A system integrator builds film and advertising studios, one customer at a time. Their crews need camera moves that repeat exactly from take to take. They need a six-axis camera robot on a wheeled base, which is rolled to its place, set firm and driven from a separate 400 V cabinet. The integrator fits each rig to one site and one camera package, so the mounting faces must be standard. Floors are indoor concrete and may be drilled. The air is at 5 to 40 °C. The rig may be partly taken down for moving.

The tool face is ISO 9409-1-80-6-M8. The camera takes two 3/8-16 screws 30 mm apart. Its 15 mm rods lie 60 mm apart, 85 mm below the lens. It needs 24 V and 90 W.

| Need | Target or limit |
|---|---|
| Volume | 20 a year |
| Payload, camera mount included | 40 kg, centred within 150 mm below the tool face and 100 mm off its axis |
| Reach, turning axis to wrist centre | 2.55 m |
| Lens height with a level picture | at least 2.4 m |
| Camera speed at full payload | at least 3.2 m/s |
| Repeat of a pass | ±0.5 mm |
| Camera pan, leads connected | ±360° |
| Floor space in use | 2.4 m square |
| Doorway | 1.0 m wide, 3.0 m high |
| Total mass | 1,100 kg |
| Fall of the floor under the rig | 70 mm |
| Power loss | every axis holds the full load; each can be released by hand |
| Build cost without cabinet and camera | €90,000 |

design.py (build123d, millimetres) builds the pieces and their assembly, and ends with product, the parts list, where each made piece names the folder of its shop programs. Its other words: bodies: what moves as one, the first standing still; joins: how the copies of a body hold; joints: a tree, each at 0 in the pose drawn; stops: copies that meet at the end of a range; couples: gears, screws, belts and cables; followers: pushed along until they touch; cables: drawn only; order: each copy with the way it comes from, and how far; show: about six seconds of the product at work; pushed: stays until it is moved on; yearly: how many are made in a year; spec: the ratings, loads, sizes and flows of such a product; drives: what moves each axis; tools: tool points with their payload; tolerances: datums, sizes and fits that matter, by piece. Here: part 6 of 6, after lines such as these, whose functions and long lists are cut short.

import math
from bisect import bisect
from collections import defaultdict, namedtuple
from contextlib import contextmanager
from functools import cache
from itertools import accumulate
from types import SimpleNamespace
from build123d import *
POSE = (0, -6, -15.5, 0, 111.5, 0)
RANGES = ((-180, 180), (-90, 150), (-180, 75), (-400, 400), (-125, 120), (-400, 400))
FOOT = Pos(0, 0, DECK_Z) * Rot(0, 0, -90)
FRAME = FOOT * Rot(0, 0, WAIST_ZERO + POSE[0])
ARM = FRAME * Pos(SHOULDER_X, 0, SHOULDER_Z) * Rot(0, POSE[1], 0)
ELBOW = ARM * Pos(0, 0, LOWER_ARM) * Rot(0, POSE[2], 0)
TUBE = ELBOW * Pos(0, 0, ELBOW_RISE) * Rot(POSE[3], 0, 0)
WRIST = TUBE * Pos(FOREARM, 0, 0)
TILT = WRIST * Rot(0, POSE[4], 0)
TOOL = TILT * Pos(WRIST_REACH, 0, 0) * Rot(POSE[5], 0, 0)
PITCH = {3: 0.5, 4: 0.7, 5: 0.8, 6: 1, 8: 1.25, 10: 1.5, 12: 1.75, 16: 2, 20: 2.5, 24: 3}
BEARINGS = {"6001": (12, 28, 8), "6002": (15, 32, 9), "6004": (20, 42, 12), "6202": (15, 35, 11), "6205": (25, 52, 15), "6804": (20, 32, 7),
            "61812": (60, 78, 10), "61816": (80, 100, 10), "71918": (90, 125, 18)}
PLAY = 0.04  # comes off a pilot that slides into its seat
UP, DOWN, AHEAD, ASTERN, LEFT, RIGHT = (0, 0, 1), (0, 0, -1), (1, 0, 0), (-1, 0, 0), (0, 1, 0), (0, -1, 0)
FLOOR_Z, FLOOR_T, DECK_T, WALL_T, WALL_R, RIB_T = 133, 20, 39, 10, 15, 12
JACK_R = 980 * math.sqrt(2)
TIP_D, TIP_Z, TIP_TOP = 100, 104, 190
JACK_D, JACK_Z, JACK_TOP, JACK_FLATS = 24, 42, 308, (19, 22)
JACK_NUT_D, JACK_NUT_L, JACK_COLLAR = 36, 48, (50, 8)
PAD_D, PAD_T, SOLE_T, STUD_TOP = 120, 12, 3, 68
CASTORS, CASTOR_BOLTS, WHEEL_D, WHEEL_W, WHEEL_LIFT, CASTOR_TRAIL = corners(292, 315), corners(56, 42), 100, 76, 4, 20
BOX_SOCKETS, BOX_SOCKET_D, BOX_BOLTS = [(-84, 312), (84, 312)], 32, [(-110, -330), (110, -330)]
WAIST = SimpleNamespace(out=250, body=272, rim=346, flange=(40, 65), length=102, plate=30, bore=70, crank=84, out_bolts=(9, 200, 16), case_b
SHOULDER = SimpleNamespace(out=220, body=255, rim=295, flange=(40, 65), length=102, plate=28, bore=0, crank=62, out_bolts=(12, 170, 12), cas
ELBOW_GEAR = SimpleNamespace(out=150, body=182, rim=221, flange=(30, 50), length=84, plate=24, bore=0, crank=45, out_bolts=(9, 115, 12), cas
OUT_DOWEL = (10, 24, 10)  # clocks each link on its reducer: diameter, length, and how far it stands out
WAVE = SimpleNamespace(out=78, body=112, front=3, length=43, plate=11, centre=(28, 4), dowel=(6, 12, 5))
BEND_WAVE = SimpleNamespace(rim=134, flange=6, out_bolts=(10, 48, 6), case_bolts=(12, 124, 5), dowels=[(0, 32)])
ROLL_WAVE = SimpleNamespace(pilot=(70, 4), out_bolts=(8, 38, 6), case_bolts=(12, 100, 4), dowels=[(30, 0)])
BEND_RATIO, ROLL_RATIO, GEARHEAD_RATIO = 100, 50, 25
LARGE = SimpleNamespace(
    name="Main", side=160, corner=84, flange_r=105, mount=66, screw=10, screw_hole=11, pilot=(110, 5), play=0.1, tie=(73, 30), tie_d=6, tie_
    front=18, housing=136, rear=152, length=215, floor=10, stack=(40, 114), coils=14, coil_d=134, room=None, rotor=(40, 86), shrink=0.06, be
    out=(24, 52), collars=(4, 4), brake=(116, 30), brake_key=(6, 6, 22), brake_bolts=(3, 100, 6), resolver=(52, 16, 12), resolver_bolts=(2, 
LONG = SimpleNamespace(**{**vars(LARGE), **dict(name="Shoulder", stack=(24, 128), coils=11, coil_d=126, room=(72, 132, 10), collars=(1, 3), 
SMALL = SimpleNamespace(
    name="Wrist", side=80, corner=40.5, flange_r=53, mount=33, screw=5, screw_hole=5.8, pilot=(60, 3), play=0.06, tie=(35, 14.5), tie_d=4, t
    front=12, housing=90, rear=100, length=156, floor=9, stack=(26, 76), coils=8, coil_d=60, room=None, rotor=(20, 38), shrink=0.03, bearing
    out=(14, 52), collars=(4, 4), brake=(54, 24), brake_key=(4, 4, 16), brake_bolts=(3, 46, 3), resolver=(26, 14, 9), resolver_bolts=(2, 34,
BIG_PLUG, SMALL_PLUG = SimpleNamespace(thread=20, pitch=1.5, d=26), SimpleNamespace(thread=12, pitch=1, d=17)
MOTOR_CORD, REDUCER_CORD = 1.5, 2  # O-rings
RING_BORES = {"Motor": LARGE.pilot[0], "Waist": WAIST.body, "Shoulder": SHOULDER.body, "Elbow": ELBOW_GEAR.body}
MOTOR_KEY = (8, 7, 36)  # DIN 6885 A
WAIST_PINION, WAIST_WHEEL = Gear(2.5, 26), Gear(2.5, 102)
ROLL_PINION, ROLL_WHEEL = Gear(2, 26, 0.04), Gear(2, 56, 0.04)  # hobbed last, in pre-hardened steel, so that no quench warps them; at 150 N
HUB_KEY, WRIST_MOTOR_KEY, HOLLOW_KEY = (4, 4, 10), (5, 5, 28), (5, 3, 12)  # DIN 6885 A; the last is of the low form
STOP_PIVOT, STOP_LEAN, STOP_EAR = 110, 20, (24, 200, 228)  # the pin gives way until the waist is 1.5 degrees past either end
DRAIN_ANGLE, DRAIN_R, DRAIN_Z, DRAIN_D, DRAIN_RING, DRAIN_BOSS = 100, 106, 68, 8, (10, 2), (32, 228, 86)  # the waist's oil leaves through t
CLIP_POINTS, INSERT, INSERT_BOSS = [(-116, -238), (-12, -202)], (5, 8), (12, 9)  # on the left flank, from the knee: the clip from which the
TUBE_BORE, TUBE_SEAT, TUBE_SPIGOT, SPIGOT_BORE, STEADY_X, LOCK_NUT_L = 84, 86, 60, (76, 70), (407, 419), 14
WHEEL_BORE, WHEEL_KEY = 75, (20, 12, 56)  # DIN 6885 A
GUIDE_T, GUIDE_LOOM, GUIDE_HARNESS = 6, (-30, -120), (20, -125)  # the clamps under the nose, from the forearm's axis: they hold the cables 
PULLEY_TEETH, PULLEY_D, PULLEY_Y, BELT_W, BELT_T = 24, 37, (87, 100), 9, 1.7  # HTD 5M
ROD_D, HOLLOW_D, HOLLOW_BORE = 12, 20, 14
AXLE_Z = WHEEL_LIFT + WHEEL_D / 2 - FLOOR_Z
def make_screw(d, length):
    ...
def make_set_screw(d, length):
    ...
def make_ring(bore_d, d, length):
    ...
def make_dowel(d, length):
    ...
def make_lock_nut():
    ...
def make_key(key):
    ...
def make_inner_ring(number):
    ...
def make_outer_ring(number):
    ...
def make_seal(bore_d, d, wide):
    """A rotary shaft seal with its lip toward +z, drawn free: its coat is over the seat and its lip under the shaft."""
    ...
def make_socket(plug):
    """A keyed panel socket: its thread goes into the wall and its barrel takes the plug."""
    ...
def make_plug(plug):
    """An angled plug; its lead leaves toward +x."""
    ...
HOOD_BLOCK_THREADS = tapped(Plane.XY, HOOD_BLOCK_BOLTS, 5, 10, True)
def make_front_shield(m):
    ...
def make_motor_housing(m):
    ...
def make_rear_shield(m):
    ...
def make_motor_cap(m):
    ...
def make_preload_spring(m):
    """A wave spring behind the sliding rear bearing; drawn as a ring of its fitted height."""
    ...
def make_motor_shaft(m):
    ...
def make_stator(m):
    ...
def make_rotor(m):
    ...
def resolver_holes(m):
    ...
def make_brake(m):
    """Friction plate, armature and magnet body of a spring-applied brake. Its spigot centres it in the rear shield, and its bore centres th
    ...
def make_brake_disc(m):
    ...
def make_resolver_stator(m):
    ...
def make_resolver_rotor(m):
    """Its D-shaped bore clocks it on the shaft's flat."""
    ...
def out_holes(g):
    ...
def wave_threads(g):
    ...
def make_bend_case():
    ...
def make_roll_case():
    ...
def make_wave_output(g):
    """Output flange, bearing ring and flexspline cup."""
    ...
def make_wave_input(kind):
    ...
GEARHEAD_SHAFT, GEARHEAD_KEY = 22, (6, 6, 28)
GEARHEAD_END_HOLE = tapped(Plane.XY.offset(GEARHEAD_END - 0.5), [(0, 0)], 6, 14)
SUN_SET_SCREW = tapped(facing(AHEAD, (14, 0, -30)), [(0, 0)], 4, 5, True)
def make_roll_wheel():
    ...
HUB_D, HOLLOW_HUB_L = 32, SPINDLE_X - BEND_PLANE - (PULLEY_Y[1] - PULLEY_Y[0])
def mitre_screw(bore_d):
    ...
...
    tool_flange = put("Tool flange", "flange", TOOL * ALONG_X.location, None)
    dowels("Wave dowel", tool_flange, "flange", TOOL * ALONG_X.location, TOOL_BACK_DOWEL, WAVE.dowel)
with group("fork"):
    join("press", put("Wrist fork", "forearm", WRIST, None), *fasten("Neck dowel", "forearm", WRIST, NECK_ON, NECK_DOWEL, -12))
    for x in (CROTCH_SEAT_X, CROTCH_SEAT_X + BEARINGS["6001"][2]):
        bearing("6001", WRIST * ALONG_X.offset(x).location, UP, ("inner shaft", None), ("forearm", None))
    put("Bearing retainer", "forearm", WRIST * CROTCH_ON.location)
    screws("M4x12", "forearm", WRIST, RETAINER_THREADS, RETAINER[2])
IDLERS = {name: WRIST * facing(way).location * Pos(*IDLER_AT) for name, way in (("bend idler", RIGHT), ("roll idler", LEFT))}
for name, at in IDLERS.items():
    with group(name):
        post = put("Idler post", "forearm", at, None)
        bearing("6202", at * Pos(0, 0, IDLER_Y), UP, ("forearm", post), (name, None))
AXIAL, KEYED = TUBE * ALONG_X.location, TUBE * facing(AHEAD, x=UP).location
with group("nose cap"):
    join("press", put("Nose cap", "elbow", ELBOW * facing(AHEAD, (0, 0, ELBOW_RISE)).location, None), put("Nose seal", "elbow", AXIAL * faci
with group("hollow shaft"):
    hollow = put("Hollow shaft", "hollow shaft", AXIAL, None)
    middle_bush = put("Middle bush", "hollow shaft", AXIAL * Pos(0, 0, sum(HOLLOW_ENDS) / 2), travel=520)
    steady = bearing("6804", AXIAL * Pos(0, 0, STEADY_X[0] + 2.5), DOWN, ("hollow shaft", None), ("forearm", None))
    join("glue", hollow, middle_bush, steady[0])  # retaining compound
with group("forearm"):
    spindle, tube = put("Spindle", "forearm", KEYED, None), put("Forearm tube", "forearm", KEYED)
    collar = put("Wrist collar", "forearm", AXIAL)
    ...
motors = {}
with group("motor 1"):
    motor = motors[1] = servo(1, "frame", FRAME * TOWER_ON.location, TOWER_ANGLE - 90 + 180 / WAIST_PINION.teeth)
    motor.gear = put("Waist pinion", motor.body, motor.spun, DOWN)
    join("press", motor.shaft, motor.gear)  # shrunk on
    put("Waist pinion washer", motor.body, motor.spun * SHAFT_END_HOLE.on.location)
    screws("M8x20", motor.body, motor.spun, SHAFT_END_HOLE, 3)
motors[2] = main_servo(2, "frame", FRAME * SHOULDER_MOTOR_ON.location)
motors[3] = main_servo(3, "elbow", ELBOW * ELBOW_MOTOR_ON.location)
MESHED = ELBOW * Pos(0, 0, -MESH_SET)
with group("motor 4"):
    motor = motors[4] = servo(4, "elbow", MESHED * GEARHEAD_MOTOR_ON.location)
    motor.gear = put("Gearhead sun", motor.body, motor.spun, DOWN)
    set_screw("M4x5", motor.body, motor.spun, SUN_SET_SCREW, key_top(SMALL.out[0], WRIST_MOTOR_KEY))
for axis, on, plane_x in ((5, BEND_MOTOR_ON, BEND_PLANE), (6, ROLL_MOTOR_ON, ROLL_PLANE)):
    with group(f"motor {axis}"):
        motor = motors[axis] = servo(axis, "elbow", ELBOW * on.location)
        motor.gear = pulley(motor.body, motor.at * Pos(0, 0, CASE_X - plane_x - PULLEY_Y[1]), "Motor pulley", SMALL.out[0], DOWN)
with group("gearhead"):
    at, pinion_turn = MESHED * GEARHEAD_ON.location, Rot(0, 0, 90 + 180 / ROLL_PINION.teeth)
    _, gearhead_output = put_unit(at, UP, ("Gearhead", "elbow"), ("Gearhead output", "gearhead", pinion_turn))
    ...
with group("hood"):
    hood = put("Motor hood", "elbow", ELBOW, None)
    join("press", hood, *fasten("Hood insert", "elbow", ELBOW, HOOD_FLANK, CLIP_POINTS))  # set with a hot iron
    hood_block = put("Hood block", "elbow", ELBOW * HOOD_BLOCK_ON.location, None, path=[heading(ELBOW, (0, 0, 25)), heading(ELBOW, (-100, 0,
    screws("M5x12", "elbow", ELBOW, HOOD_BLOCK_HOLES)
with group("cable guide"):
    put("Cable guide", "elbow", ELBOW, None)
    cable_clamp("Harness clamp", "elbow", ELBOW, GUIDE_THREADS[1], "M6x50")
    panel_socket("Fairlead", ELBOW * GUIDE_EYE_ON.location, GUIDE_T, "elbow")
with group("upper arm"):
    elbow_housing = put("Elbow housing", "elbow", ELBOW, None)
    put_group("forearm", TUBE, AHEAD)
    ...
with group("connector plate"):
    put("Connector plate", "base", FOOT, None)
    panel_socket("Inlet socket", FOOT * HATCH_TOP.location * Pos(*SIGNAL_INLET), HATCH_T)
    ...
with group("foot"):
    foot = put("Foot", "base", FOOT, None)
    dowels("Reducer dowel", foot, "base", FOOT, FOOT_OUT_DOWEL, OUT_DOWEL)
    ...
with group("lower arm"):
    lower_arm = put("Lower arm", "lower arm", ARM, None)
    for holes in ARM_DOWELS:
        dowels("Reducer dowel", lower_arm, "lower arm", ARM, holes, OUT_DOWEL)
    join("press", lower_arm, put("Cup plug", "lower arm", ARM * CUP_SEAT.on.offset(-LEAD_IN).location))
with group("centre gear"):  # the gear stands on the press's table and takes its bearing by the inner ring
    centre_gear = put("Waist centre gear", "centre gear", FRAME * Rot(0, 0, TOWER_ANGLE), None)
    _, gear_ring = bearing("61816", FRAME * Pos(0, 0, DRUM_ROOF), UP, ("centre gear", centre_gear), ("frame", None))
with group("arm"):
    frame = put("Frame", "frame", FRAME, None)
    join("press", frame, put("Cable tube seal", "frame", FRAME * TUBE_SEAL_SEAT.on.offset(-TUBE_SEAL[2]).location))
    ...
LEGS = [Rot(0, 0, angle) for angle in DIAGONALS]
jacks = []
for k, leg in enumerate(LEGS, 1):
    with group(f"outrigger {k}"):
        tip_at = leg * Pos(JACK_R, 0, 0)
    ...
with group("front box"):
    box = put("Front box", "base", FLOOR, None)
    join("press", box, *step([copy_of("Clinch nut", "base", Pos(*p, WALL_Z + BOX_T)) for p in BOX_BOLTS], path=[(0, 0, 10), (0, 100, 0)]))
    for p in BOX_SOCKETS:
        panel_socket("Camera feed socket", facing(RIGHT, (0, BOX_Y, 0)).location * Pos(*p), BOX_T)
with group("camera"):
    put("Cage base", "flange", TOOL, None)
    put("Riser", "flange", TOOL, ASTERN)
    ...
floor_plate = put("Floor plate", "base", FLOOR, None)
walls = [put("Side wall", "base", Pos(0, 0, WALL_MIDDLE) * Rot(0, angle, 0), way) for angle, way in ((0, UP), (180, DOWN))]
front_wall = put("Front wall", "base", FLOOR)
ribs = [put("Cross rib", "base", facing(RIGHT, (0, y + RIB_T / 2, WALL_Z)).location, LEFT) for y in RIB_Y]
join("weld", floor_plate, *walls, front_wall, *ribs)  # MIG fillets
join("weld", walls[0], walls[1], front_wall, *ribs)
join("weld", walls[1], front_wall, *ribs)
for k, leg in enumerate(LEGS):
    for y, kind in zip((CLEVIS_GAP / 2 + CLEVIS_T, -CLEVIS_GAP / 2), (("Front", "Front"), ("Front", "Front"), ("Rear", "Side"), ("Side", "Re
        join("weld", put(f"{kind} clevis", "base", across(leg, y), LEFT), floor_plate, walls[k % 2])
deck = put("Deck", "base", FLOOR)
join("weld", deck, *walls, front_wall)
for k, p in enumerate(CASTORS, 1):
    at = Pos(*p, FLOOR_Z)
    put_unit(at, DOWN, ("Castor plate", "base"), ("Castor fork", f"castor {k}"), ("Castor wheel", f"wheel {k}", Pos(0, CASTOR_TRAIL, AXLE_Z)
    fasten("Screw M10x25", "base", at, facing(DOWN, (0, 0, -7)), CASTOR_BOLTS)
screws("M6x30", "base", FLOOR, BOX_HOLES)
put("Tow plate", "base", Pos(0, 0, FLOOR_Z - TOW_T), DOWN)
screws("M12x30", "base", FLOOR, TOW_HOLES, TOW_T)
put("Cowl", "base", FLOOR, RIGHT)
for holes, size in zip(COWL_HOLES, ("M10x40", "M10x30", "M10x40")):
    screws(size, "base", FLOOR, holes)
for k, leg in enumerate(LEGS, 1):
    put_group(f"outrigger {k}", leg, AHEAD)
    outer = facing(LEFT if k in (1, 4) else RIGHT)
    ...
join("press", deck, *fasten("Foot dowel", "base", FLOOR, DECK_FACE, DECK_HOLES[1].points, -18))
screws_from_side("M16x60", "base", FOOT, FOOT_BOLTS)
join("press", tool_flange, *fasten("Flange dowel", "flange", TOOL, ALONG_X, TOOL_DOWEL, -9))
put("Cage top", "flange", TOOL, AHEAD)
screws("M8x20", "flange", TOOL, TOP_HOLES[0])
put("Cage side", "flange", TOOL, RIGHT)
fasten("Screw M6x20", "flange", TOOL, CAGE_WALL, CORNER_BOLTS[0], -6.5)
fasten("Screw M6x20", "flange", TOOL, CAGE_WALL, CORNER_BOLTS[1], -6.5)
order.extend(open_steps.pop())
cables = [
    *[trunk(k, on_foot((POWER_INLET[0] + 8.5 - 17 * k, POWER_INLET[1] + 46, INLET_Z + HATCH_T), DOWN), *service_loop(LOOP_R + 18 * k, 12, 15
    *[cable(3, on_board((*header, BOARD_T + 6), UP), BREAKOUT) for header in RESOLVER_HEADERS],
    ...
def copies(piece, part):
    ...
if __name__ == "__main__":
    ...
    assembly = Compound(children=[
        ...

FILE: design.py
        *copies("Wrist motor key", make_key(WRIST_MOTOR_KEY)),  # Wrist motor key
        *copies("Hub key", make_key(HUB_KEY)),  # Hub key
        *copies("Hollow shaft key", make_key(HOLLOW_KEY)),  # Hollow shaft key
        *copies("Small plug", make_plug(SMALL_PLUG)),  # Small plug
        *copies("Small socket", make_socket(SMALL_PLUG)),  # Small socket
        *copies("Power plug", make_plug(BIG_PLUG)),  # Power plug
        *copies("Power socket", make_socket(BIG_PLUG)),  # Power socket
        *copies("Main motor cap", make_motor_cap(LARGE)),  # Main motor cap
        *copies("Tail washer", make_ring(4.3, 16, 1.5)),  # Tail washer
        *copies("Main resolver rotor", make_resolver_rotor(LARGE)),  # Main resolver rotor
        *copies("Main resolver", make_resolver_stator(LARGE)),  # Main resolver
        *copies("Main brake disc", make_brake_disc(LARGE)),  # Main brake disc
        *copies("Main brake", make_brake(LARGE)),  # Main brake
        *copies("Shoulder brake disc", make_brake_disc(LARGE)),  # Shoulder brake disc
        *copies("Shoulder brake", make_brake(LARGE)),  # Shoulder brake
        *copies("Main brake key", make_key(LARGE.brake_key)),  # Main brake key
        *copies("Main rear shield", make_rear_shield(LARGE)),  # Main rear shield
        *copies("Main preload spring", make_preload_spring(LARGE)),  # Main preload spring
        *copies("Main motor seal", make_seal(BEARINGS[LARGE.bearing][0], *LARGE.seal)),  # Main motor seal
        *copies("Main front shield", make_front_shield(LARGE)),  # Main front shield
        *copies("Main stator", make_stator(LARGE)),  # Main stator
        *copies("Main motor housing", make_motor_housing(LARGE)),  # Main motor housing
        *copies("Main rotor", make_rotor(LARGE)),  # Main rotor
        *copies("Main motor shaft", make_motor_shaft(LARGE)),  # Main motor shaft
        *copies("Shoulder rear shield", make_rear_shield(LONG)),  # Shoulder rear shield
        *copies("Shoulder front shield", make_front_shield(LONG)),  # Shoulder front shield
        *copies("Shoulder stator", make_stator(LONG)),  # Shoulder stator
        *copies("Shoulder motor housing", make_motor_housing(LONG)),  # Shoulder motor housing
        *copies("Shoulder rotor", make_rotor(LONG)),  # Shoulder rotor
        *copies("Shoulder motor shaft", make_motor_shaft(LONG)),  # Shoulder motor shaft
        *copies("Inner shaft", make_inner_shaft()),  # Inner shaft
        *copies("Hollow mitre gear", make_mitre_gear(HOLLOW_D)),  # Hollow mitre gear
        *copies("Hollow shaft pulley", make_pulley(HOLLOW_D, [(27, 1), (HUB_D, HOLLOW_HUB_L - 1)], True, "6901")),  # Hollow shaft pulley
        *copies("Lock nut", make_lock_nut()),  # Lock nut
        *copies("Forearm wheel", make_roll_wheel()),  # Forearm wheel
        *copies("Wheel key", make_key(WHEEL_KEY)),  # Wheel key
        *copies("Outer spacer", make_outer_spacer()),  # Outer spacer
        *copies("Inner spacer", make_inner_spacer()),  # Inner spacer
        *copies("Wrist collar", make_wrist_collar()),  # Wrist collar
        *copies("Forearm tube", make_forearm_tube()),  # Forearm tube
        *copies("Spindle", make_spindle()),  # Spindle
        *copies("Middle bush", make_middle_bush()),  # Middle bush
        *copies("Hollow shaft", make_hollow_shaft()),  # Hollow shaft
        *copies("Nose seal", make_seal(*NOSE_SEAL)),  # Nose seal
        *copies("Nose cap", make_nose_cap()),  # Nose cap
        *copies("Tool flange", make_tool_flange()),  # Tool flange
        *copies("Bend wave generator", make_wave_input("bend")),  # Bend wave generator
        *copies("Bend reducer output", make_wave_output(BEND_WAVE)),  # Bend reducer output
        *copies("Bend reducer case", make_bend_case()),  # Bend reducer case
        *copies("Neck dowel", make_dowel(6, 20)),  # Neck dowel
        *copies("Wrist fork", make_wrist_fork()),  # Wrist fork
        *copies("Tilt housing", make_tilt_housing()),  # Tilt housing
        *copies("Roll wave generator", make_wave_input("roll")),  # Roll wave generator
        *copies("Roll reducer output", make_wave_output(ROLL_WAVE)),  # Roll reducer output
        *copies("Roll reducer case", make_roll_case()),  # Roll reducer case
        *copies("Plain pulley", make_pulley(ROD_D, [(17, 1)])),  # Plain pulley
        *copies("Pulley", make_pulley(ROD_D, [(17, 1)], True)),  # Pulley
        *copies("Mitre gear", make_mitre_gear(ROD_D)),  # Mitre gear
        *copies("Cross shaft", make_cross_shaft()),  # Cross shaft
        *copies("Bearing cartridge", make_cartridge()),  # Bearing cartridge
        *copies("Bearing 6001 inner", make_inner_ring("6001")),  # Bearing 6001 inner
        *copies("Bearing 6001 outer", make_outer_ring("6001")),  # Bearing 6001 outer
        *copies("Bearing 6002 inner", make_inner_ring("6002")),  # Bearing 6002 inner
        *copies("Bearing 6002 outer", make_outer_ring("6002")),  # Bearing 6002 outer
        *copies("Bearing 6004 inner", make_inner_ring("6004")),  # Bearing 6004 inner
        *copies("Bearing 6004 outer", make_outer_ring("6004")),  # Bearing 6004 outer
        *copies("Bearing 6205 inner", make_inner_ring("6205")),  # Bearing 6205 inner
        *copies("Bearing 6205 outer", make_outer_ring("6205")),  # Bearing 6205 outer
        *copies("Bearing 6804 inner", make_inner_ring("6804")),  # Bearing 6804 inner
        *copies("Bearing 6804 outer", make_outer_ring("6804")),  # Bearing 6804 outer
        *copies("Bearing 6202 inner", make_inner_ring("6202")),  # Bearing 6202 inner
        *copies("Bearing 6202 outer", make_outer_ring("6202")),  # Bearing 6202 outer
        *copies("Bearing 6901 inner", make_inner_ring("6901")),  # Bearing 6901 inner
        *copies("Bearing 6901 outer", make_outer_ring("6901")),  # Bearing 6901 outer
        *copies("Bearing 61812 inner", make_inner_ring("61812")),  # Bearing 61812 inner
        *copies("Bearing 61812 outer", make_outer_ring("61812")),  # Bearing 61812 outer
        *copies("Bearing 61816 inner", make_inner_ring("61816")),  # Bearing 61816 inner
        *copies("Bearing 61816 outer", make_outer_ring("61816")),  # Bearing 61816 outer
        *copies("Bearing 71918 inner", make_inner_ring("71918")),  # Bearing 71918 inner
        *copies("Bearing 71918 outer", make_outer_ring("71918")),  # Bearing 71918 outer
        *copies("Screw M3x8", make_screw(3, 8)),  # Screw M3x8
        *copies("Screw M3x10", make_screw(3, 10)),  # Screw M3x10
        *copies("Screw M3x12", make_screw(3, 12)),  # Screw M3x12
        *copies("Screw M3x30", make_screw(3, 30)),  # Screw M3x30
        *copies("Screw M4x10", make_screw(4, 10)),  # Screw M4x10
        *copies("Screw M4x12", make_screw(4, 12)),  # Screw M4x12
        *copies("Screw M4x16", make_screw(4, 16)),  # Screw M4x16
        *copies("Screw M4x45", make_screw(4, 45)),  # Screw M4x45
        *copies("Screw M4x70", make_screw(4, 70)),  # Screw M4x70
        *copies("Screw M5x12", make_screw(5, 12)),  # Screw M5x12
        *copies("Screw M5x16", make_screw(5, 16)),  # Screw M5x16
        *copies("Screw M5x20", make_screw(5, 20)),  # Screw M5x20
        *copies("Screw M5x25", make_screw(5, 25)),  # Screw M5x25
        *copies("Screw M5x30", make_screw(5, 30)),  # Screw M5x30
        *copies("Screw M5x35", make_screw(5, 35)),  # Screw M5x35
        *copies("Screw M5x50", make_screw(5, 50)),  # Screw M5x50
        *copies("Screw M6x12", make_screw(6, 12)),  # Screw M6x12
        *copies("Screw M6x16", make_screw(6, 16)),  # Screw M6x16
        *copies("Screw M6x20", make_screw(6, 20)),  # Screw M6x20
        *copies("Screw M6x25", make_screw(6, 25)),  # Screw M6x25
        *copies("Screw M6x30", make_screw(6, 30)),  # Screw M6x30
        *copies("Screw M6x40", make_screw(6, 40)),  # Screw M6x40
        *copies("Screw M6x45", make_screw(6, 45)),  # Screw M6x45
        *copies("Screw M6x50", make_screw(6, 50)),  # Screw M6x50
        *copies("Screw M6x55", make_screw(6, 55)),  # Screw M6x55
        *copies("Screw M6x90", make_screw(6, 90)),  # Screw M6x90
        *copies("Screw M8x20", make_screw(8, 20)),  # Screw M8x20
        *copies("Screw M8x25", make_screw(8, 25)),  # Screw M8x25
        *copies("Screw M8x35", make_screw(8, 35)),  # Screw M8x35
        *copies("Screw M10x25", make_screw(10, 25)),  # Screw M10x25
        *copies("Screw M10x30", make_screw(10, 30)),  # Screw M10x30
        *copies("Screw M10x35", make_screw(10, 35)),  # Screw M10x35
        *copies("Screw M10x40", make_screw(10, 40)),  # Screw M10x40
        *copies("Screw M10x45", make_screw(10, 45)),  # Screw M10x45
        *copies("Screw M12x25", make_screw(12, 25)),  # Screw M12x25
        *copies("Screw M12x30", make_screw(12, 30)),  # Screw M12x30
        *copies("Screw M12x40", make_screw(12, 40)),  # Screw M12x40
        *copies("Screw M12x45", make_screw(12, 45)),  # Screw M12x45
        *copies("Screw M16x45", make_screw(16, 45)),  # Screw M16x45
        *copies("Screw M16x60", make_screw(16, 60)),  # Screw M16x60
        *copies("Set screw M4x5", make_set_screw(4, 5)),  # Set screw M4x5
        *copies("Set screw M4x6", make_set_screw(4, 6)),  # Set screw M4x6
        *copies("Set screw M4x8", make_set_screw(4, 8)),  # Set screw M4x8
        *copies("Set screw M5x8", make_set_screw(5, 8)),  # Set screw M5x8
        *copies("Set screw M8x16", make_set_screw(8, 16)),  # Set screw M8x16
    ])


# ================================================================ product
def folder(name):
    return name.lower().replace(" ", "_")


def made(material, finish, *names, **more):
    return {name: {"folder": folder(name), "material": material, "finish": finish, **more} for name in names}


def bought(name, finish, material, grams, *threads, **more):
    return {"bought": name, "finish": finish, "material": material, "grams": grams, **({"threads": sum(threads, [])} if threads else {}), **more}


def female(*patterns):
    return [{"male": False, "d": h.d, "pitch": h.pitch, "from": point(h.on.location, *p, 0), "to": point(h.on.location, *p, -h.depth)} for h in patterns for p in h.points]


def thread(male, d, pitch, z0, z1):
    return [{"male": male, "d": d, "pitch": pitch, "from": (0, 0, z0), "to": (0, 0, z1)}]


def motor_pieces(m, rating, torque, grams):
    motor, brake, resolver = f"frameless servo motor 400 V {rating}, with PTC thermal protector", f"spring-applied brake 24 V {torque}", f"frameless resolver {m.resolver[0]} mm, 7 V 10 kHz"
    parts = [("stator", motor, "copper", "electrical steel M270-35A"), ("rotor", motor, "steel", "electrical steel M270-35A"), ("brake", brake, "zinc steel", "steel", female(resolver_holes(m))), ("brake disc", brake, "steel", "steel"),
             ("resolver", resolver, "steel", "steel"), ("resolver rotor", resolver, "copper", "steel"),
             ("brake key", "parallel key DIN 6885 A {} x {} x {}".format(*m.brake_key), "steel", "steel C45"), ("preload spring", f"bearing preload wave spring for {m.bearing}", "blackened steel", "spring steel")]
    return {f"{m.name} {part}": bought(name, finish, material, g, *threads) for (part, name, finish, material, *threads), g in zip(parts, grams)}


def reducer_pieces(name, g, grams):
    unit = f"cycloidal reducer {g.rim} mm, {g.ratio}:1" + ", with a drain port in its carrier" * (g is WAIST)
    parts = ["reducer case", "reducer carrier", "main bearing", "cycloid disc", "crankshaft", "centre gear" if g.bore else "input gear"]
    return {f"{name} {part}": bought(unit, BLACK if part == "reducer case" else "steel", "steel", weight, *([female(out_holes(g))] if part == "reducer carrier" else [])) for part, weight in zip(parts, grams)}


def wave_pieces(name, g, ratio, torques, grams):
    unit = f"flat strain wave reducer size 32, {ratio}:1, {torques}, with keyed input shaft"
    return {f"{name} reducer case": bought(unit, "blackened steel", "steel", grams), f"{name} reducer output": bought(unit, "steel", "steel", 720, female(wave_threads(g))), f"{name} wave generator": bought(unit, "steel", "steel", 460)}


def bearing_pieces(number, grams=None):
    d, outer, wide = BEARINGS[number]
    if not grams:
        return {f"Bearing {number} {part}": {"bought": f"BEARING {number}"} for part in ("inner", "outer")}
    kind = "angular-contact" if number[0] == "7" else "sealed deep-groove"
    return {f"Bearing {number} {part}": bought(f"{kind} ball bearing {number}, {d} x {outer} x {wide}", "steel", "bearing steel 100Cr6", g) for part, g in zip(("inner", "outer"), grams)}


BLACK, ANODISED, PRINTED = "black paint", "black anodised", "black plastic"
CASTOR, FOOT_UNIT, GEARHEAD = "heavy-duty swivel castor 100 x 76, 600 kg", "bolt-down ball-jointed levelling foot 120, M24, 30 kN down, 5 kN up, with non-slip rubber sole", f"precision planetary gearbox 70 mm, {GEARHEAD_RATIO}:1, 3 arcmin"
POLES = {"power": "500 V 30 A, with 4 large and 18 small poles", "signal": "26 poles 50 V 3 A"}
SHOULDER_MOTOR = "frameless tooth-wound servo motor 400 V 6.5 kW, 31 Nm at 24 A, 40 Nm at 30 A, 5000 rpm (23 Nm there for 3 s), with PTC thermal protector"
SHOULDER_BRAKE = "spring-applied brake 24 V 30 Nm 31 W"  # it holds the stretched arm with its full load
pieces = {
    **made("structural steel S355", BLACK, "Floor plate", "Deck", "Front clevis", "Rear clevis", "Side clevis", "Tow plate", "Outrigger side", "Outrigger tip", "Root bush", "Forearm tube"),
    **made("structural steel S355", BLACK, "Spindle", threads=thread(True, *LOCK_THREAD)),
    **made("mild steel S235", BLACK, "Side wall", "Front wall", "Cross rib", "Top strap", "Bottom strap", "Cable guide"),
    **made("steel DC01", "grey paint", "Front box"),
    **made("ductile iron", BLACK, "Foot", "Frame", "Lower arm"),
    **made("aluminium A356", BLACK, "Wrist fork", "Tilt housing", "Cowl"),
    **made("aluminium A356", BLACK, "Elbow housing", threads=female(HOOD_THREADS)),
    **made("aluminium 5052-H32", BLACK, "Shoulder cover", "Elbow cover", "Belt cover", "Connector plate"),
    **made("aluminium 6061-T6", ANODISED, "Cage top", "Cage side", "Cage base", "Riser", "Loom clamp"),
    **made("aluminium 6061-T6", BLACK, "Nose cap", "Wrist collar", *[f"{m.name} {part}" for m in (LARGE, SMALL) for part in ("front shield", "rear shield", "motor cap")]),
    **made("aluminium 6063-T6", BLACK, "Main motor housing", "Wrist motor housing"),
    **made("PA12", PRINTED, "Motor hood", "Wrist cover"),
    **made("case-hardening steel 16MnCr5", "steel", "Waist pinion"),
    **made("alloy steel 42CrMo4", "steel", "Forearm pinion", "Forearm wheel"),
    **made("alloy steel 42CrMo4", "steel", "Main motor shaft", "Wrist motor shaft", "Cross shaft"),
    **made("alloy steel 42CrMo4", "zinc steel", "Root pin", "Stop pin"),
    **made("alloy steel 42CrMo4", "blackened steel", "Stop post", "Elbow post", "Tool flange"),
    **made("steel C45", "steel", "Bearing cartridge", "Inner spacer", "Outer spacer", "Cable tube", "Idler post"),
    **made("mild steel S235", "zinc steel", "Bearing retainer"),
    **made("hardened shaft steel", "steel", "Hollow shaft", "Inner shaft"),
    **made("alloy steel 42CrMo4", "zinc steel", "Jack screw", threads=thread(True, JACK_D, PITCH[JACK_D], JACK_Z, JACK_TOP - JACK_FLATS[1])),
    **made("phosphor bronze", "bronze", "Jack nut", threads=thread(False, JACK_D, PITCH[JACK_D], -JACK_COLLAR[1], JACK_NUT_L)),
    **made("FR4", "green plastic", "Measurement board"),
    **made("PA12", PRINTED, "Hood lid"),
    **made("structural steel S355", BLACK, "Tip shoe"),
    **made("aluminium 6061-T6", BLACK, "Shoulder front shield", "Shoulder rear shield"),
    **made("aluminium 6063-T6", BLACK, "Shoulder motor housing"),
    **made("alloy steel 42CrMo4", "steel", "Shoulder motor shaft"),
    **motor_pieces(LARGE, "4.5 kW, 22 Nm at 17 A, 40 Nm at 30 A, 5000 rpm", "12 Nm 20 W", (6200, 2400, 1900, 230, 150, 80, 6, 3)),
    "Shoulder stator": bought(SHOULDER_MOTOR, "copper", "electrical steel M270-35A", 8100), "Shoulder rotor": bought(SHOULDER_MOTOR, "steel", "electrical steel M270-35A", 3370),
    "Shoulder brake": bought(SHOULDER_BRAKE, "zinc steel", "steel", 1900, female(resolver_holes(LARGE))), "Shoulder brake disc": bought(SHOULDER_BRAKE, "steel", "steel", 230),
    **motor_pieces(SMALL, "1 kW, 3.2 Nm at 2.7 A, 9.5 Nm at 8 A, 5000 rpm", "4 Nm 10 W", (900, 290, 290, 50, 40, 15, 2, 1)),
    **reducer_pieces("Waist", WAIST, (13600, 15300, 900, 4600, 600, 7100)),
    **reducer_pieces("Shoulder", SHOULDER, (13000, 12000, 800, 4400, 700, 290)),
    **reducer_pieces("Elbow", ELBOW_GEAR, (6600, 4600, 550, 1050, 350, 290)),
    **wave_pieces("Bend", BEND_WAVE, BEND_RATIO, "151 Nm mean, 233 Nm peak", 1700), **wave_pieces("Roll", ROLL_WAVE, ROLL_RATIO, "75 Nm mean, 151 Nm peak", 1750),
    "Gearhead": bought(GEARHEAD, "blackened steel", "steel", 1700), "Gearhead output": bought(GEARHEAD, "steel", "steel", 490, female(GEARHEAD_END_HOLE)), "Gearhead sun": bought(GEARHEAD, "steel", "steel", 150, female(SUN_SET_SCREW)),
    **{name: piece for number in ("6001", "6002", "6004", "6202", "6205", "6804", "6901") for name, piece in bearing_pieces(number).items()}, **bearing_pieces("61812", (35, 70)), **bearing_pieces("61816", (50, 100)), **bearing_pieces("71918", (200, 350)),
    "Mitre gear": bought("hardened mitre gear, module 2, 20 teeth, bore 12 with keyway", "steel", "case-hardening steel 16MnCr5", 105, female(mitre_screw(ROD_D))),
    "Hollow mitre gear": bought("hardened mitre gear, module 2, 20 teeth, bore 20 with keyway", "steel", "case-hardening steel 16MnCr5", 80, female(mitre_screw(HOLLOW_D))),
    **{name: bought(f"timing pulley HTD 5M, {PULLEY_TEETH} teeth, {rims}, bore {d} with keyway", "steel", "steel", grams, female(pulley_screw(d)))
       for name, rims, d, grams in (("Pulley", "flanged", ROD_D, 95), ("Plain pulley", "no flanges", ROD_D, 85), ("Motor pulley", "no flanges", SMALL.out[0], 80), ("Hollow shaft pulley", "flanged, with a seat for bearing 6901", HOLLOW_D, 95))},
    "Motor belt": bought("oil-proof high-torque timing belt 210-5M-9, 250 N", "black rubber", "rubber NBR", 8),
    "Bend belt": bought("high-torque timing belt 450-5M-9, 250 N", "black rubber", "rubber CR", 16), "Roll belt": bought("high-torque timing belt 420-5M-9, 250 N", "black rubber", "rubber CR", 15),
    "Gear spacer": bought("distance ring 12.2 x 17 x 3", "steel", "steel", 3), "Middle bush": bought("plain bush 12 x 14 x 15", "bronze", "sintered bronze", 4),
    **{f"{name} O-ring": {"bought": f"ORING {d}x{MOTOR_CORD if name == 'Motor' else REDUCER_CORD}", "material": "rubber NBR"} for name, d in RING_BORES.items()},
    **{name: bought(f"rotary shaft seal {d} x {outer} x {wide}", "black rubber", "rubber NBR", grams) for name, (d, outer, wide), grams in
       (("Nose seal", NOSE_SEAL, 35), ("Cable tube seal", TUBE_SEAL, 30), ("Main motor seal", (25, *LARGE.seal), 9), ("Wrist motor seal", (15, *SMALL.seal), 3))},
    **{name: bought("parallel key DIN 6885 A {} x {} x {}".format(*key), "steel", "steel C45", grams) for name, key, grams in
       (("Motor key", MOTOR_KEY, 15), ("Gearhead key", GEARHEAD_KEY, 7), ("Wheel key", WHEEL_KEY, 97), ("Wrist motor key", WRIST_MOTOR_KEY, 5), ("Hub key", HUB_KEY, 1.1), ("Hollow shaft key", HOLLOW_KEY, 1.3))},
    "Lock nut": bought("self-locking bearing nut M70x2, 92 x 14", "steel", "steel", 280, thread(False, *LOCK_THREAD[:2], 0, LOCK_NUT_L)),
    "Jack lock nut": bought("thin nut M24, stainless", "stainless steel", "stainless steel 304", 62, thread(False, JACK_D, PITCH[JACK_D], 0, 12)),
    "Foot pad": bought(FOOT_UNIT, "stainless steel", "stainless steel 304", 700), "Foot sole": bought(FOOT_UNIT, "black rubber", "rubber NBR", 42),
    "Foot ball": bought(FOOT_UNIT, "stainless steel", "stainless steel 304", 200, thread(False, JACK_D, PITCH[JACK_D], JACK_Z, STUD_TOP)),  # the pad swivels on its ball and stands while the jack turns
    "Castor plate": bought(CASTOR, BLACK, "steel", 570), "Castor fork": bought(CASTOR, BLACK, "steel", 1160), "Castor wheel": bought(CASTOR, "black plastic", "polyurethane on iron", 2100),
    "Pin washer": bought("washer ISO 7093 12", "zinc steel", "steel", 22), "Tail washer": bought("shaft end washer 4.3 x 16 x 1.5", "steel", "steel", 2),
    "Earth washer": bought("serrated lock washer DIN 6798 A 6", "zinc steel", "steel", 0.35), "Earth lug": bought("ring cable lug M6, 6 mm2", "tin", "copper", 3),
    "Harness clamp": bought("half of a split twin cable clamp 16 and 10 mm", "black plastic", "aluminium", 110), "Trunk clamp": bought("half of a split triple cable clamp 16, 16 and 10 mm", "black plastic", "aluminium", 105),
    "Pinion washer": bought("shaft end washer 6.4 x 30 x 3", "steel", "steel", 16), "Waist pinion washer": bought("shaft end washer 8.4 x 30 x 3", "steel", "steel", 15),
    **{name: bought(f"diamond dowel pin, hardened and ground, shank {d} m6 x {long - proud}, head {d - PLAY:g} h6 x {proud}", "steel", "hardened steel", grams) for name, (d, long, proud), grams in (("Reducer dowel", OUT_DOWEL, 12), ("Wave dowel", WAVE.dowel, 2))},
    "Cross pin 12": {"bought": "ISO2338 8x12"}, "Cross pin 16": {"bought": "ISO2338 8x16"},
    "Foot dowel": {"bought": "ISO2338 12x32"}, "Flange dowel": {"bought": "ISO2338 8x20"}, "Neck dowel": {"bought": "ISO2338 6x20"}, "Nut M4": {"bought": "ISO4032 M4"}, "Washer M5": {"bought": "ISO7089 M5"}, "Dome nut": {"bought": "DIN1587 M6"}, "Clinch nut": {"bought": "CLINCH M6"}, "Hood rod": {"bought": "ROD M6x315"},
    "Stop pivot": bought("pull dowel DIN 7979 D 12 x 80", "steel", "hardened steel", 68), "Stop pad": bought("rubber pad 24 x 10, 60 Shore A", "black rubber", "rubber NBR", 6),
    "Drain plug": bought("taper plug DIN 906 M12x1.5 with sealing coat", "zinc steel", "steel", 6, thread(True, 12, 1.5, 0, -10)),
    "Oil plug": bought("screw plug DIN 908 M12x1.5 with captive NBR seal", "zinc steel", "steel", 15, thread(True, 12, 1.5, 0, -12)),
    "Core plug": bought("blanking grommet for a 24 mm hole", "black rubber", "rubber EPDM", 13),
    "Cup plug": bought("cup plug DIN 443 50", "blackened steel", "steel DC01", 35), "Drain O-ring": {"bought": "ORING {}x{}".format(*DRAIN_RING), "material": "rubber NBR"},
    "Buffer": bought("polyurethane tube 36 x 48 x 40, 90 Shore A", "black rubber", "polyurethane rubber", 39),
    "Cable tie": bought("cable tie 4.8 x 160", "black plastic", "PA6", 1),
    "Grommet": bought("split grommet for a 72 mm hole", "black rubber", "rubber EPDM", 48),
    "Tube clamp": bought("band clamp 108 mm with cable saddle", "black plastic", "PA6", 60, female(SADDLE_THREADS)), "Saddle cap": bought("grooved clamping cap for three 4 mm leads", "black plastic", "PA6", 14),

    "Fairlead": bought("bell-mouth cable bush M32x1.5, bore 24", "black plastic", "PA6", 18, thread(True, BOX_SOCKET_D, 1.5, 0, -GUIDE_T - 7)),
    "Lead clip": bought("rubber-lined P-clip DIN 3016, 8 x 9", "zinc steel", "steel", 4), "Hood insert": {"bought": f"INSERT M4x{INSERT[1]}"},
    "Frame block": bought("potted harness junction block, 600 V 30 A, with two keyed sockets", "black plastic", "PA6", 540),
    "Hood block": bought("potted harness junction block, 600 V 30 A, with two keyed sockets and threaded inserts", "black plastic", "PA6", 375, female(HOOD_BLOCK_THREADS)),
    **{f"{kind} harness {name} plug": bought(f"{kind.lower()} round {name} plug, {poles}", "black plastic", "zinc", grams) for kind in ("Straight", "Angled") for (name, poles), grams in zip(POLES.items(), (190, 85))},
    "Nose block": bought("potted junction block with three keyed sockets, 24 V 15 A", "black plastic", "PA6", 290), "Loom plug": bought("straight hybrid plug 24 V 15 A", "black plastic", "zinc", 55),
    "Power socket": bought("servo power socket 630 V 30 A, M20 panel thread", "nickel", "zinc", 40, thread(True, BIG_PLUG.thread, BIG_PLUG.pitch, 0, -6)), "Power plug": bought("angled servo power plug 630 V 30 A", "black plastic", "zinc", 90),
    "Small socket": bought("M12 panel socket 630 V 8 A", "nickel", "zinc", 14, thread(True, SMALL_PLUG.thread, SMALL_PLUG.pitch, 0, -6)), "Small plug": bought("angled M12 plug 630 V 8 A", "black plastic", "zinc", 25),  # power and feedback are coded apart
    "Power inlet": bought("modular multipole inlet size 24 B: 9 poles 690 V 40 A, 9 poles 500 V 16 A, 10 poles 250 V 10 A and earth", "grey paint", "aluminium", 380),
    "Backup pack": bought("lithium thionyl chloride backup battery 10.8 V 7.7 Ah, 150 mA continuous, fused, in a screw-on holder with lead and plug", "black plastic", "ABS", 180, female(PACK_THREADS)),
    "Inlet socket": bought("M32 signal socket, 12 poles 24 V 3 A", "nickel", "zinc", 150, thread(True, BOX_SOCKET_D, 1.5, 0, -20)),
    "Camera feed socket": bought("M32 hybrid camera socket 24 V 15 A", "chrome", "zinc", 150, thread(True, BOX_SOCKET_D, 1.5, 0, -18)),
    "Socket nut": bought("lock nut M32x1.5", "nickel", "brass C360", 12, thread(False, BOX_SOCKET_D, 1.5, 0, 5)),
    "Brake release unit": bought("brake release unit 24 V 5 A: six push buttons, key switch and socket for an outside supply", "black plastic", "PC", 170, female(RELEASE_THREADS)),
    "Board spacer": bought("hexagon spacer M3 x 45", "brass", "brass C360", 9, female(*SPACER_THREADS)),
    "Camera screw": bought("socket screw 3/8-16 x 2 1/2", "blackened steel", "steel", 45, thread(True, *CAMERA_THREAD, 0, -63.5)),
    "Camera": bought("cinema camera 24 V 90 W with its lens", "black plastic", "aluminium", 4900, female(CAMERA_THREADS)),
    "Lens rod": bought("15 mm lens rod, 200 long", ANODISED, "aluminium 6061-T6", 60), "Focus motor": bought("lens drive unit 24 V 20 W with rod clamp", "black plastic", "aluminium", 220),
    **{name: {"bought": f"{'ISO4026' if name.startswith('Set') else 'ISO4762'} {name.split()[-1]}", "finish": "zinc steel" if name[6:] in ("M12x25", "M12x30", "M10x30", "M10x40") else "blackened steel"}
       for name in places if name.startswith(("Screw", "Set screw"))},
}


def hinge(name, on, moves, frame, axis=UP, **more):
    return {"name": name, "type": "hinge", "on": on, "moves": moves, "at": point(frame, 0, 0, 0), "axis": heading(frame, axis), **more}


def shaft(name, on, frame, axis=UP):
    return hinge(name, on, name, frame, axis)


def jack_thread(name, on, leg, **more):
    return {**shaft(name, on, leg * Pos(JACK_R, 0, TIP_Z)), "type": "screw", "pitch": PITCH[JACK_D], **more}


def couple(follows, drive, ratio, *between, **more):
    return {"follows": follows, "drive": drive, **({"ratio": ratio} if ratio else {}), "between": list(between), **more}


# name, the links that it joins, its frame and direction, rated and peak torque, speed. The peaks are the drives' limits, at or under what each reducer allows.
# These speeds are the arm's on a foundation. On the chassis the controller holds waist, shoulder and elbow to 80, 45 and 65 degrees a second and 110 a second squared,
# and the camera to 3.66 m/s. With 40 kg in the worst pose, the chassis' weight gives a factor of 2.7 against tipping at rest and 1.5 under the drives, on a friction of 0.3.
# It does not suffice for a stop on the brakes alone: with the reducers' drag and brakes 20% strong the factor is 0.5, and the pads would slide.
# So each pad is fixed to the floor by two M10 anchors; it then takes 2 kN of lift and 2 kN of shear. Without them the rig is rated for setting up only, at 250 mm/s.
# The camera's leads have slack for the whole range of roll, bend and flange. The controller keeps the camera, the lower arm and the stop pin apart.
AXES = [("waist", "base", "frame", FRAME, UP, 1600, 3500, 175), ("shoulder", "frame", "lower arm", ARM, LEFT, 4500, 5500, 175), ("elbow", "lower arm", "elbow", ELBOW, LEFT, 1200, 2400, 175),
        ("roll", "elbow", "forearm", TUBE, AHEAD, 150, 240, 250), ("bend", "forearm", "tilt", TILT, LEFT, 140, 204, 250), ("flange", "tilt", "flange", TOOL, AHEAD, 72, 127, 360)]
joints = [
    *[hinge(name, on, moves, frame, axis, range=[limit - posed for limit in limits]) for (name, on, moves, frame, axis, *_), limits, posed in zip(AXES, RANGES, POSE)],
    *[shaft(motor.body, motor.on, motor.at) for motor in motors.values()],
    shaft("centre gear", "frame", FRAME), shaft("gearhead", "elbow", MESHED * GEARHEAD_ON.location), shaft("hollow shaft", "forearm", AXIAL), shaft("inner shaft", "forearm", AXIAL),
    shaft("bend cross shaft", "forearm", bend_cross.at), shaft("roll cross shaft", "forearm", roll_cross.at),
    shaft("trunnion shaft", "tilt", trunnion.at),  # its bearings are in the fork's cartridge; its angle is counted on the tilt housing
    shaft("bend wave", "forearm", WRIST, RIGHT), shaft("roll wave", "tilt", TILT, AHEAD), *[shaft(name, "forearm", at) for name, at in IDLERS.items()],
    hinge("stop pin", "base", "stop pin", FOOT * STOP_ON.location, range=[-STOP_LEAN, STOP_LEAN], holds_by=[stop_pad, stop_pin]),
    # A jack goes 90 mm down to level the deck, and 15 mm up to set it on the castors. Its flats sink into the tip while the nut is still full of thread. The lock nut follows it up the screw.
    *[joint for k, (leg, pair) in enumerate(zip(LEGS, jacks), 1) for joint in (
        jack_thread(f"jack {k}", "base", leg, range=[-10800, 1800], after={f"lock nut {k}": -1800}, holds_by=pair),
        jack_thread(f"lock nut {k}", f"jack {k}", leg, range=[-1800, 10800], after={f"jack {k}": -10800}))],
    *[joint for k, p in enumerate(CASTORS, 1) for joint in (shaft(f"castor {k}", "base", Pos(*p, FLOOR_Z)), shaft(f"wheel {k}", f"castor {k}", Pos(*p, FLOOR_Z) * Pos(0, CASTOR_TRAIL, AXLE_Z), AHEAD))],
]
# Each ratio holds while the other wrist axes stand; the controller adds the roll to motors 5 and 6 and the bend to motor 6
couples = [
    couple("centre gear", "waist", WAIST.ratio, centre_gear, waist_gear[1], unit=True),
    couple("motor 1", "centre gear", -WAIST_WHEEL.teeth / WAIST_PINION.teeth, motors[1].gear, centre_gear),
    couple("motor 2", "shoulder", SHOULDER.ratio, motors[2].gear, shoulder_gear[1], unit=True),
    couple("motor 3", "elbow", -ELBOW_GEAR.ratio, motors[3].gear, elbow_gear[1], unit=True),
    couple("gearhead", "roll", -ROLL_WHEEL.teeth / ROLL_PINION.teeth, roll_pinion, roll_wheel),
    couple("motor 4", "gearhead", -GEARHEAD_RATIO, motors[4].gear, gearhead_output, unit=True),
    couple("bend wave", "bend", BEND_RATIO, bend_wave, bend_output, unit=True),
    couple("bend cross shaft", "bend wave", None, bend_cross.pulley, bend_pulley, belt=bend_belt),
    couple("hollow shaft", "bend cross shaft", 1, hollow_mitre, bend_cross.gear),
    couple("motor 5", "hollow shaft", None, motors[5].gear, hollow_pulley, belt=motor_belts[0]),
    couple("roll wave", "flange", -ROLL_RATIO, roll_wave, roll_output, unit=True),
    couple("trunnion shaft", "roll wave", -1, trunnion.gear, roll_mitre),
    couple("roll cross shaft", "trunnion shaft", None, roll_cross.pulley, trunnion.pulley, belt=roll_belt),
    couple("inner shaft", "roll cross shaft", -1, rod_mitre, roll_cross.gear),
    couple("motor 6", "inner shaft", None, motors[6].gear, rod_pulley, belt=motor_belts[1]),
]

product = {
    "name": "Six-axis cinema camera robot on an outrigger chassis",
    "yearly": 20,
    "pieces": pieces,
    "bodies": dict(bodies),
    "joins": joins,
    "joints": joints,
    "couples": couples,
    "stops": [{"joint": "stop pin", "at": way * STOP_LEAN, "between": [stop_pin, foot]} for way in (1, -1)],
    "followers": [{"joint": "stop pin", "between": [stop_pin, frame], "pushed": True}],
    "drives": [{"joint": name, "by": [motors[k].stator, motors[k].rotor], "rated": rated, "peak": peak, "speed": speed, "brake": True, **({"with": AXES[k - 2][0]} if k > 4 else {})}  # motor 6 turns with the roll too
               for k, (name, *_, rated, peak, speed) in enumerate(AXES, 1)],
    "tools": [{"on": tool_flange, "at": point(TOOL, 0, 0, 0), "payload_kg": 40}],
    # Rail       source                               volts, amps        feeds                     by
    # drives     six servo drives in the cabinet      400 V, 30 A peak   motors 1 and 2            2.5 and 4 mm2 cores: power inlet, first 16 mm trunk, frame block, 10 and 13 mm leads
    #                                                 400 V, 30 A peak   motor 3                   2.5 mm2 cores: power inlet, second 16 mm trunk, frame block, plugged 16 mm harness, hood block, 10 mm lead
    #                                                 400 V, 8 A peak    motors 4 to 6             0.75 mm2 cores: the second trunk and the harness, 6 mm leads
    # brakes     the cabinet's safety relay           24 V, 5 A          six brakes                power inlet, brake release unit, a 0.5 mm2 pair beside each motor's cores
    # release    the cabinet's unswitched 24 V,       24 V, 2 A          one brake at a time       a pair of its own in the power inlet, key switch, buttons: they work while the relay is open
    #            or a battery at the unit's socket
    # earth      the power inlet's PE pin             6 mm2              foot and all links        green-yellow leads to screws of their own in foot and lower arm, a PE core to each motor
    # logic      the cabinet's 24 V supply            24 V, 0.3 A        measurement board         signal inlet, 6 mm lead, with the RS-485 link
    # resolvers  the board's three exciters           7 V, 10 kHz        two resolvers each        45 mA a primary, tuned to 26 mA: 10 mm trunk, frame block, plugged 10 mm harness, hood block, 6 mm leads
    # heat       the board's third multiplexer        3.3 V, 1 mA        six PTC protectors        a pair in each resolver lead; over 3 kilohms the cabinet stops the arm and shuts the brakes
    # backup     the pack under the connector plate   10.8 V, 0.05 A     board and one exciter     3 mm lead; four screws free the plate, which lifts out on its service loop and turns over to show pack and LED
    # camera     the studio's camera supply           24 V, 15 A         camera and focus motor    front box, outer loom, nose block, three coiled 4 mm leads
    # The fuses of all rails are in the cabinet and the camera supply; the board and the pack have their own.
    # The stop buttons and the enabling switch are on the cabinet and the desk: either channel has the drives ramp down, then opens their contactors and the brake relay.
    "cables": cables,
    "tolerances": {"together": [["Forearm tube", "Spindle"], ["Forearm tube", "Wrist collar"]]},  # the cross pins' holes are reamed through each shrunk joint
    "order": order,
    "show": [{"move": {"waist": -45, "shoulder": 45, "elbow": 25, "bend": -70, "flange": 40}, "seconds": 2},
             {"move": {"waist": 60, "shoulder": 60, "elbow": 10, "roll": 70, "bend": -125, "flange": -60}, "seconds": 2.5},
             {"move": {"waist": 0, "shoulder": 0, "elbow": 0, "roll": 0, "bend": 0, "flange": 0}, "seconds": 2}],
    "spec": {"grams": 920000, "mates": [[tool_flange, "PCD 80"]]},
}
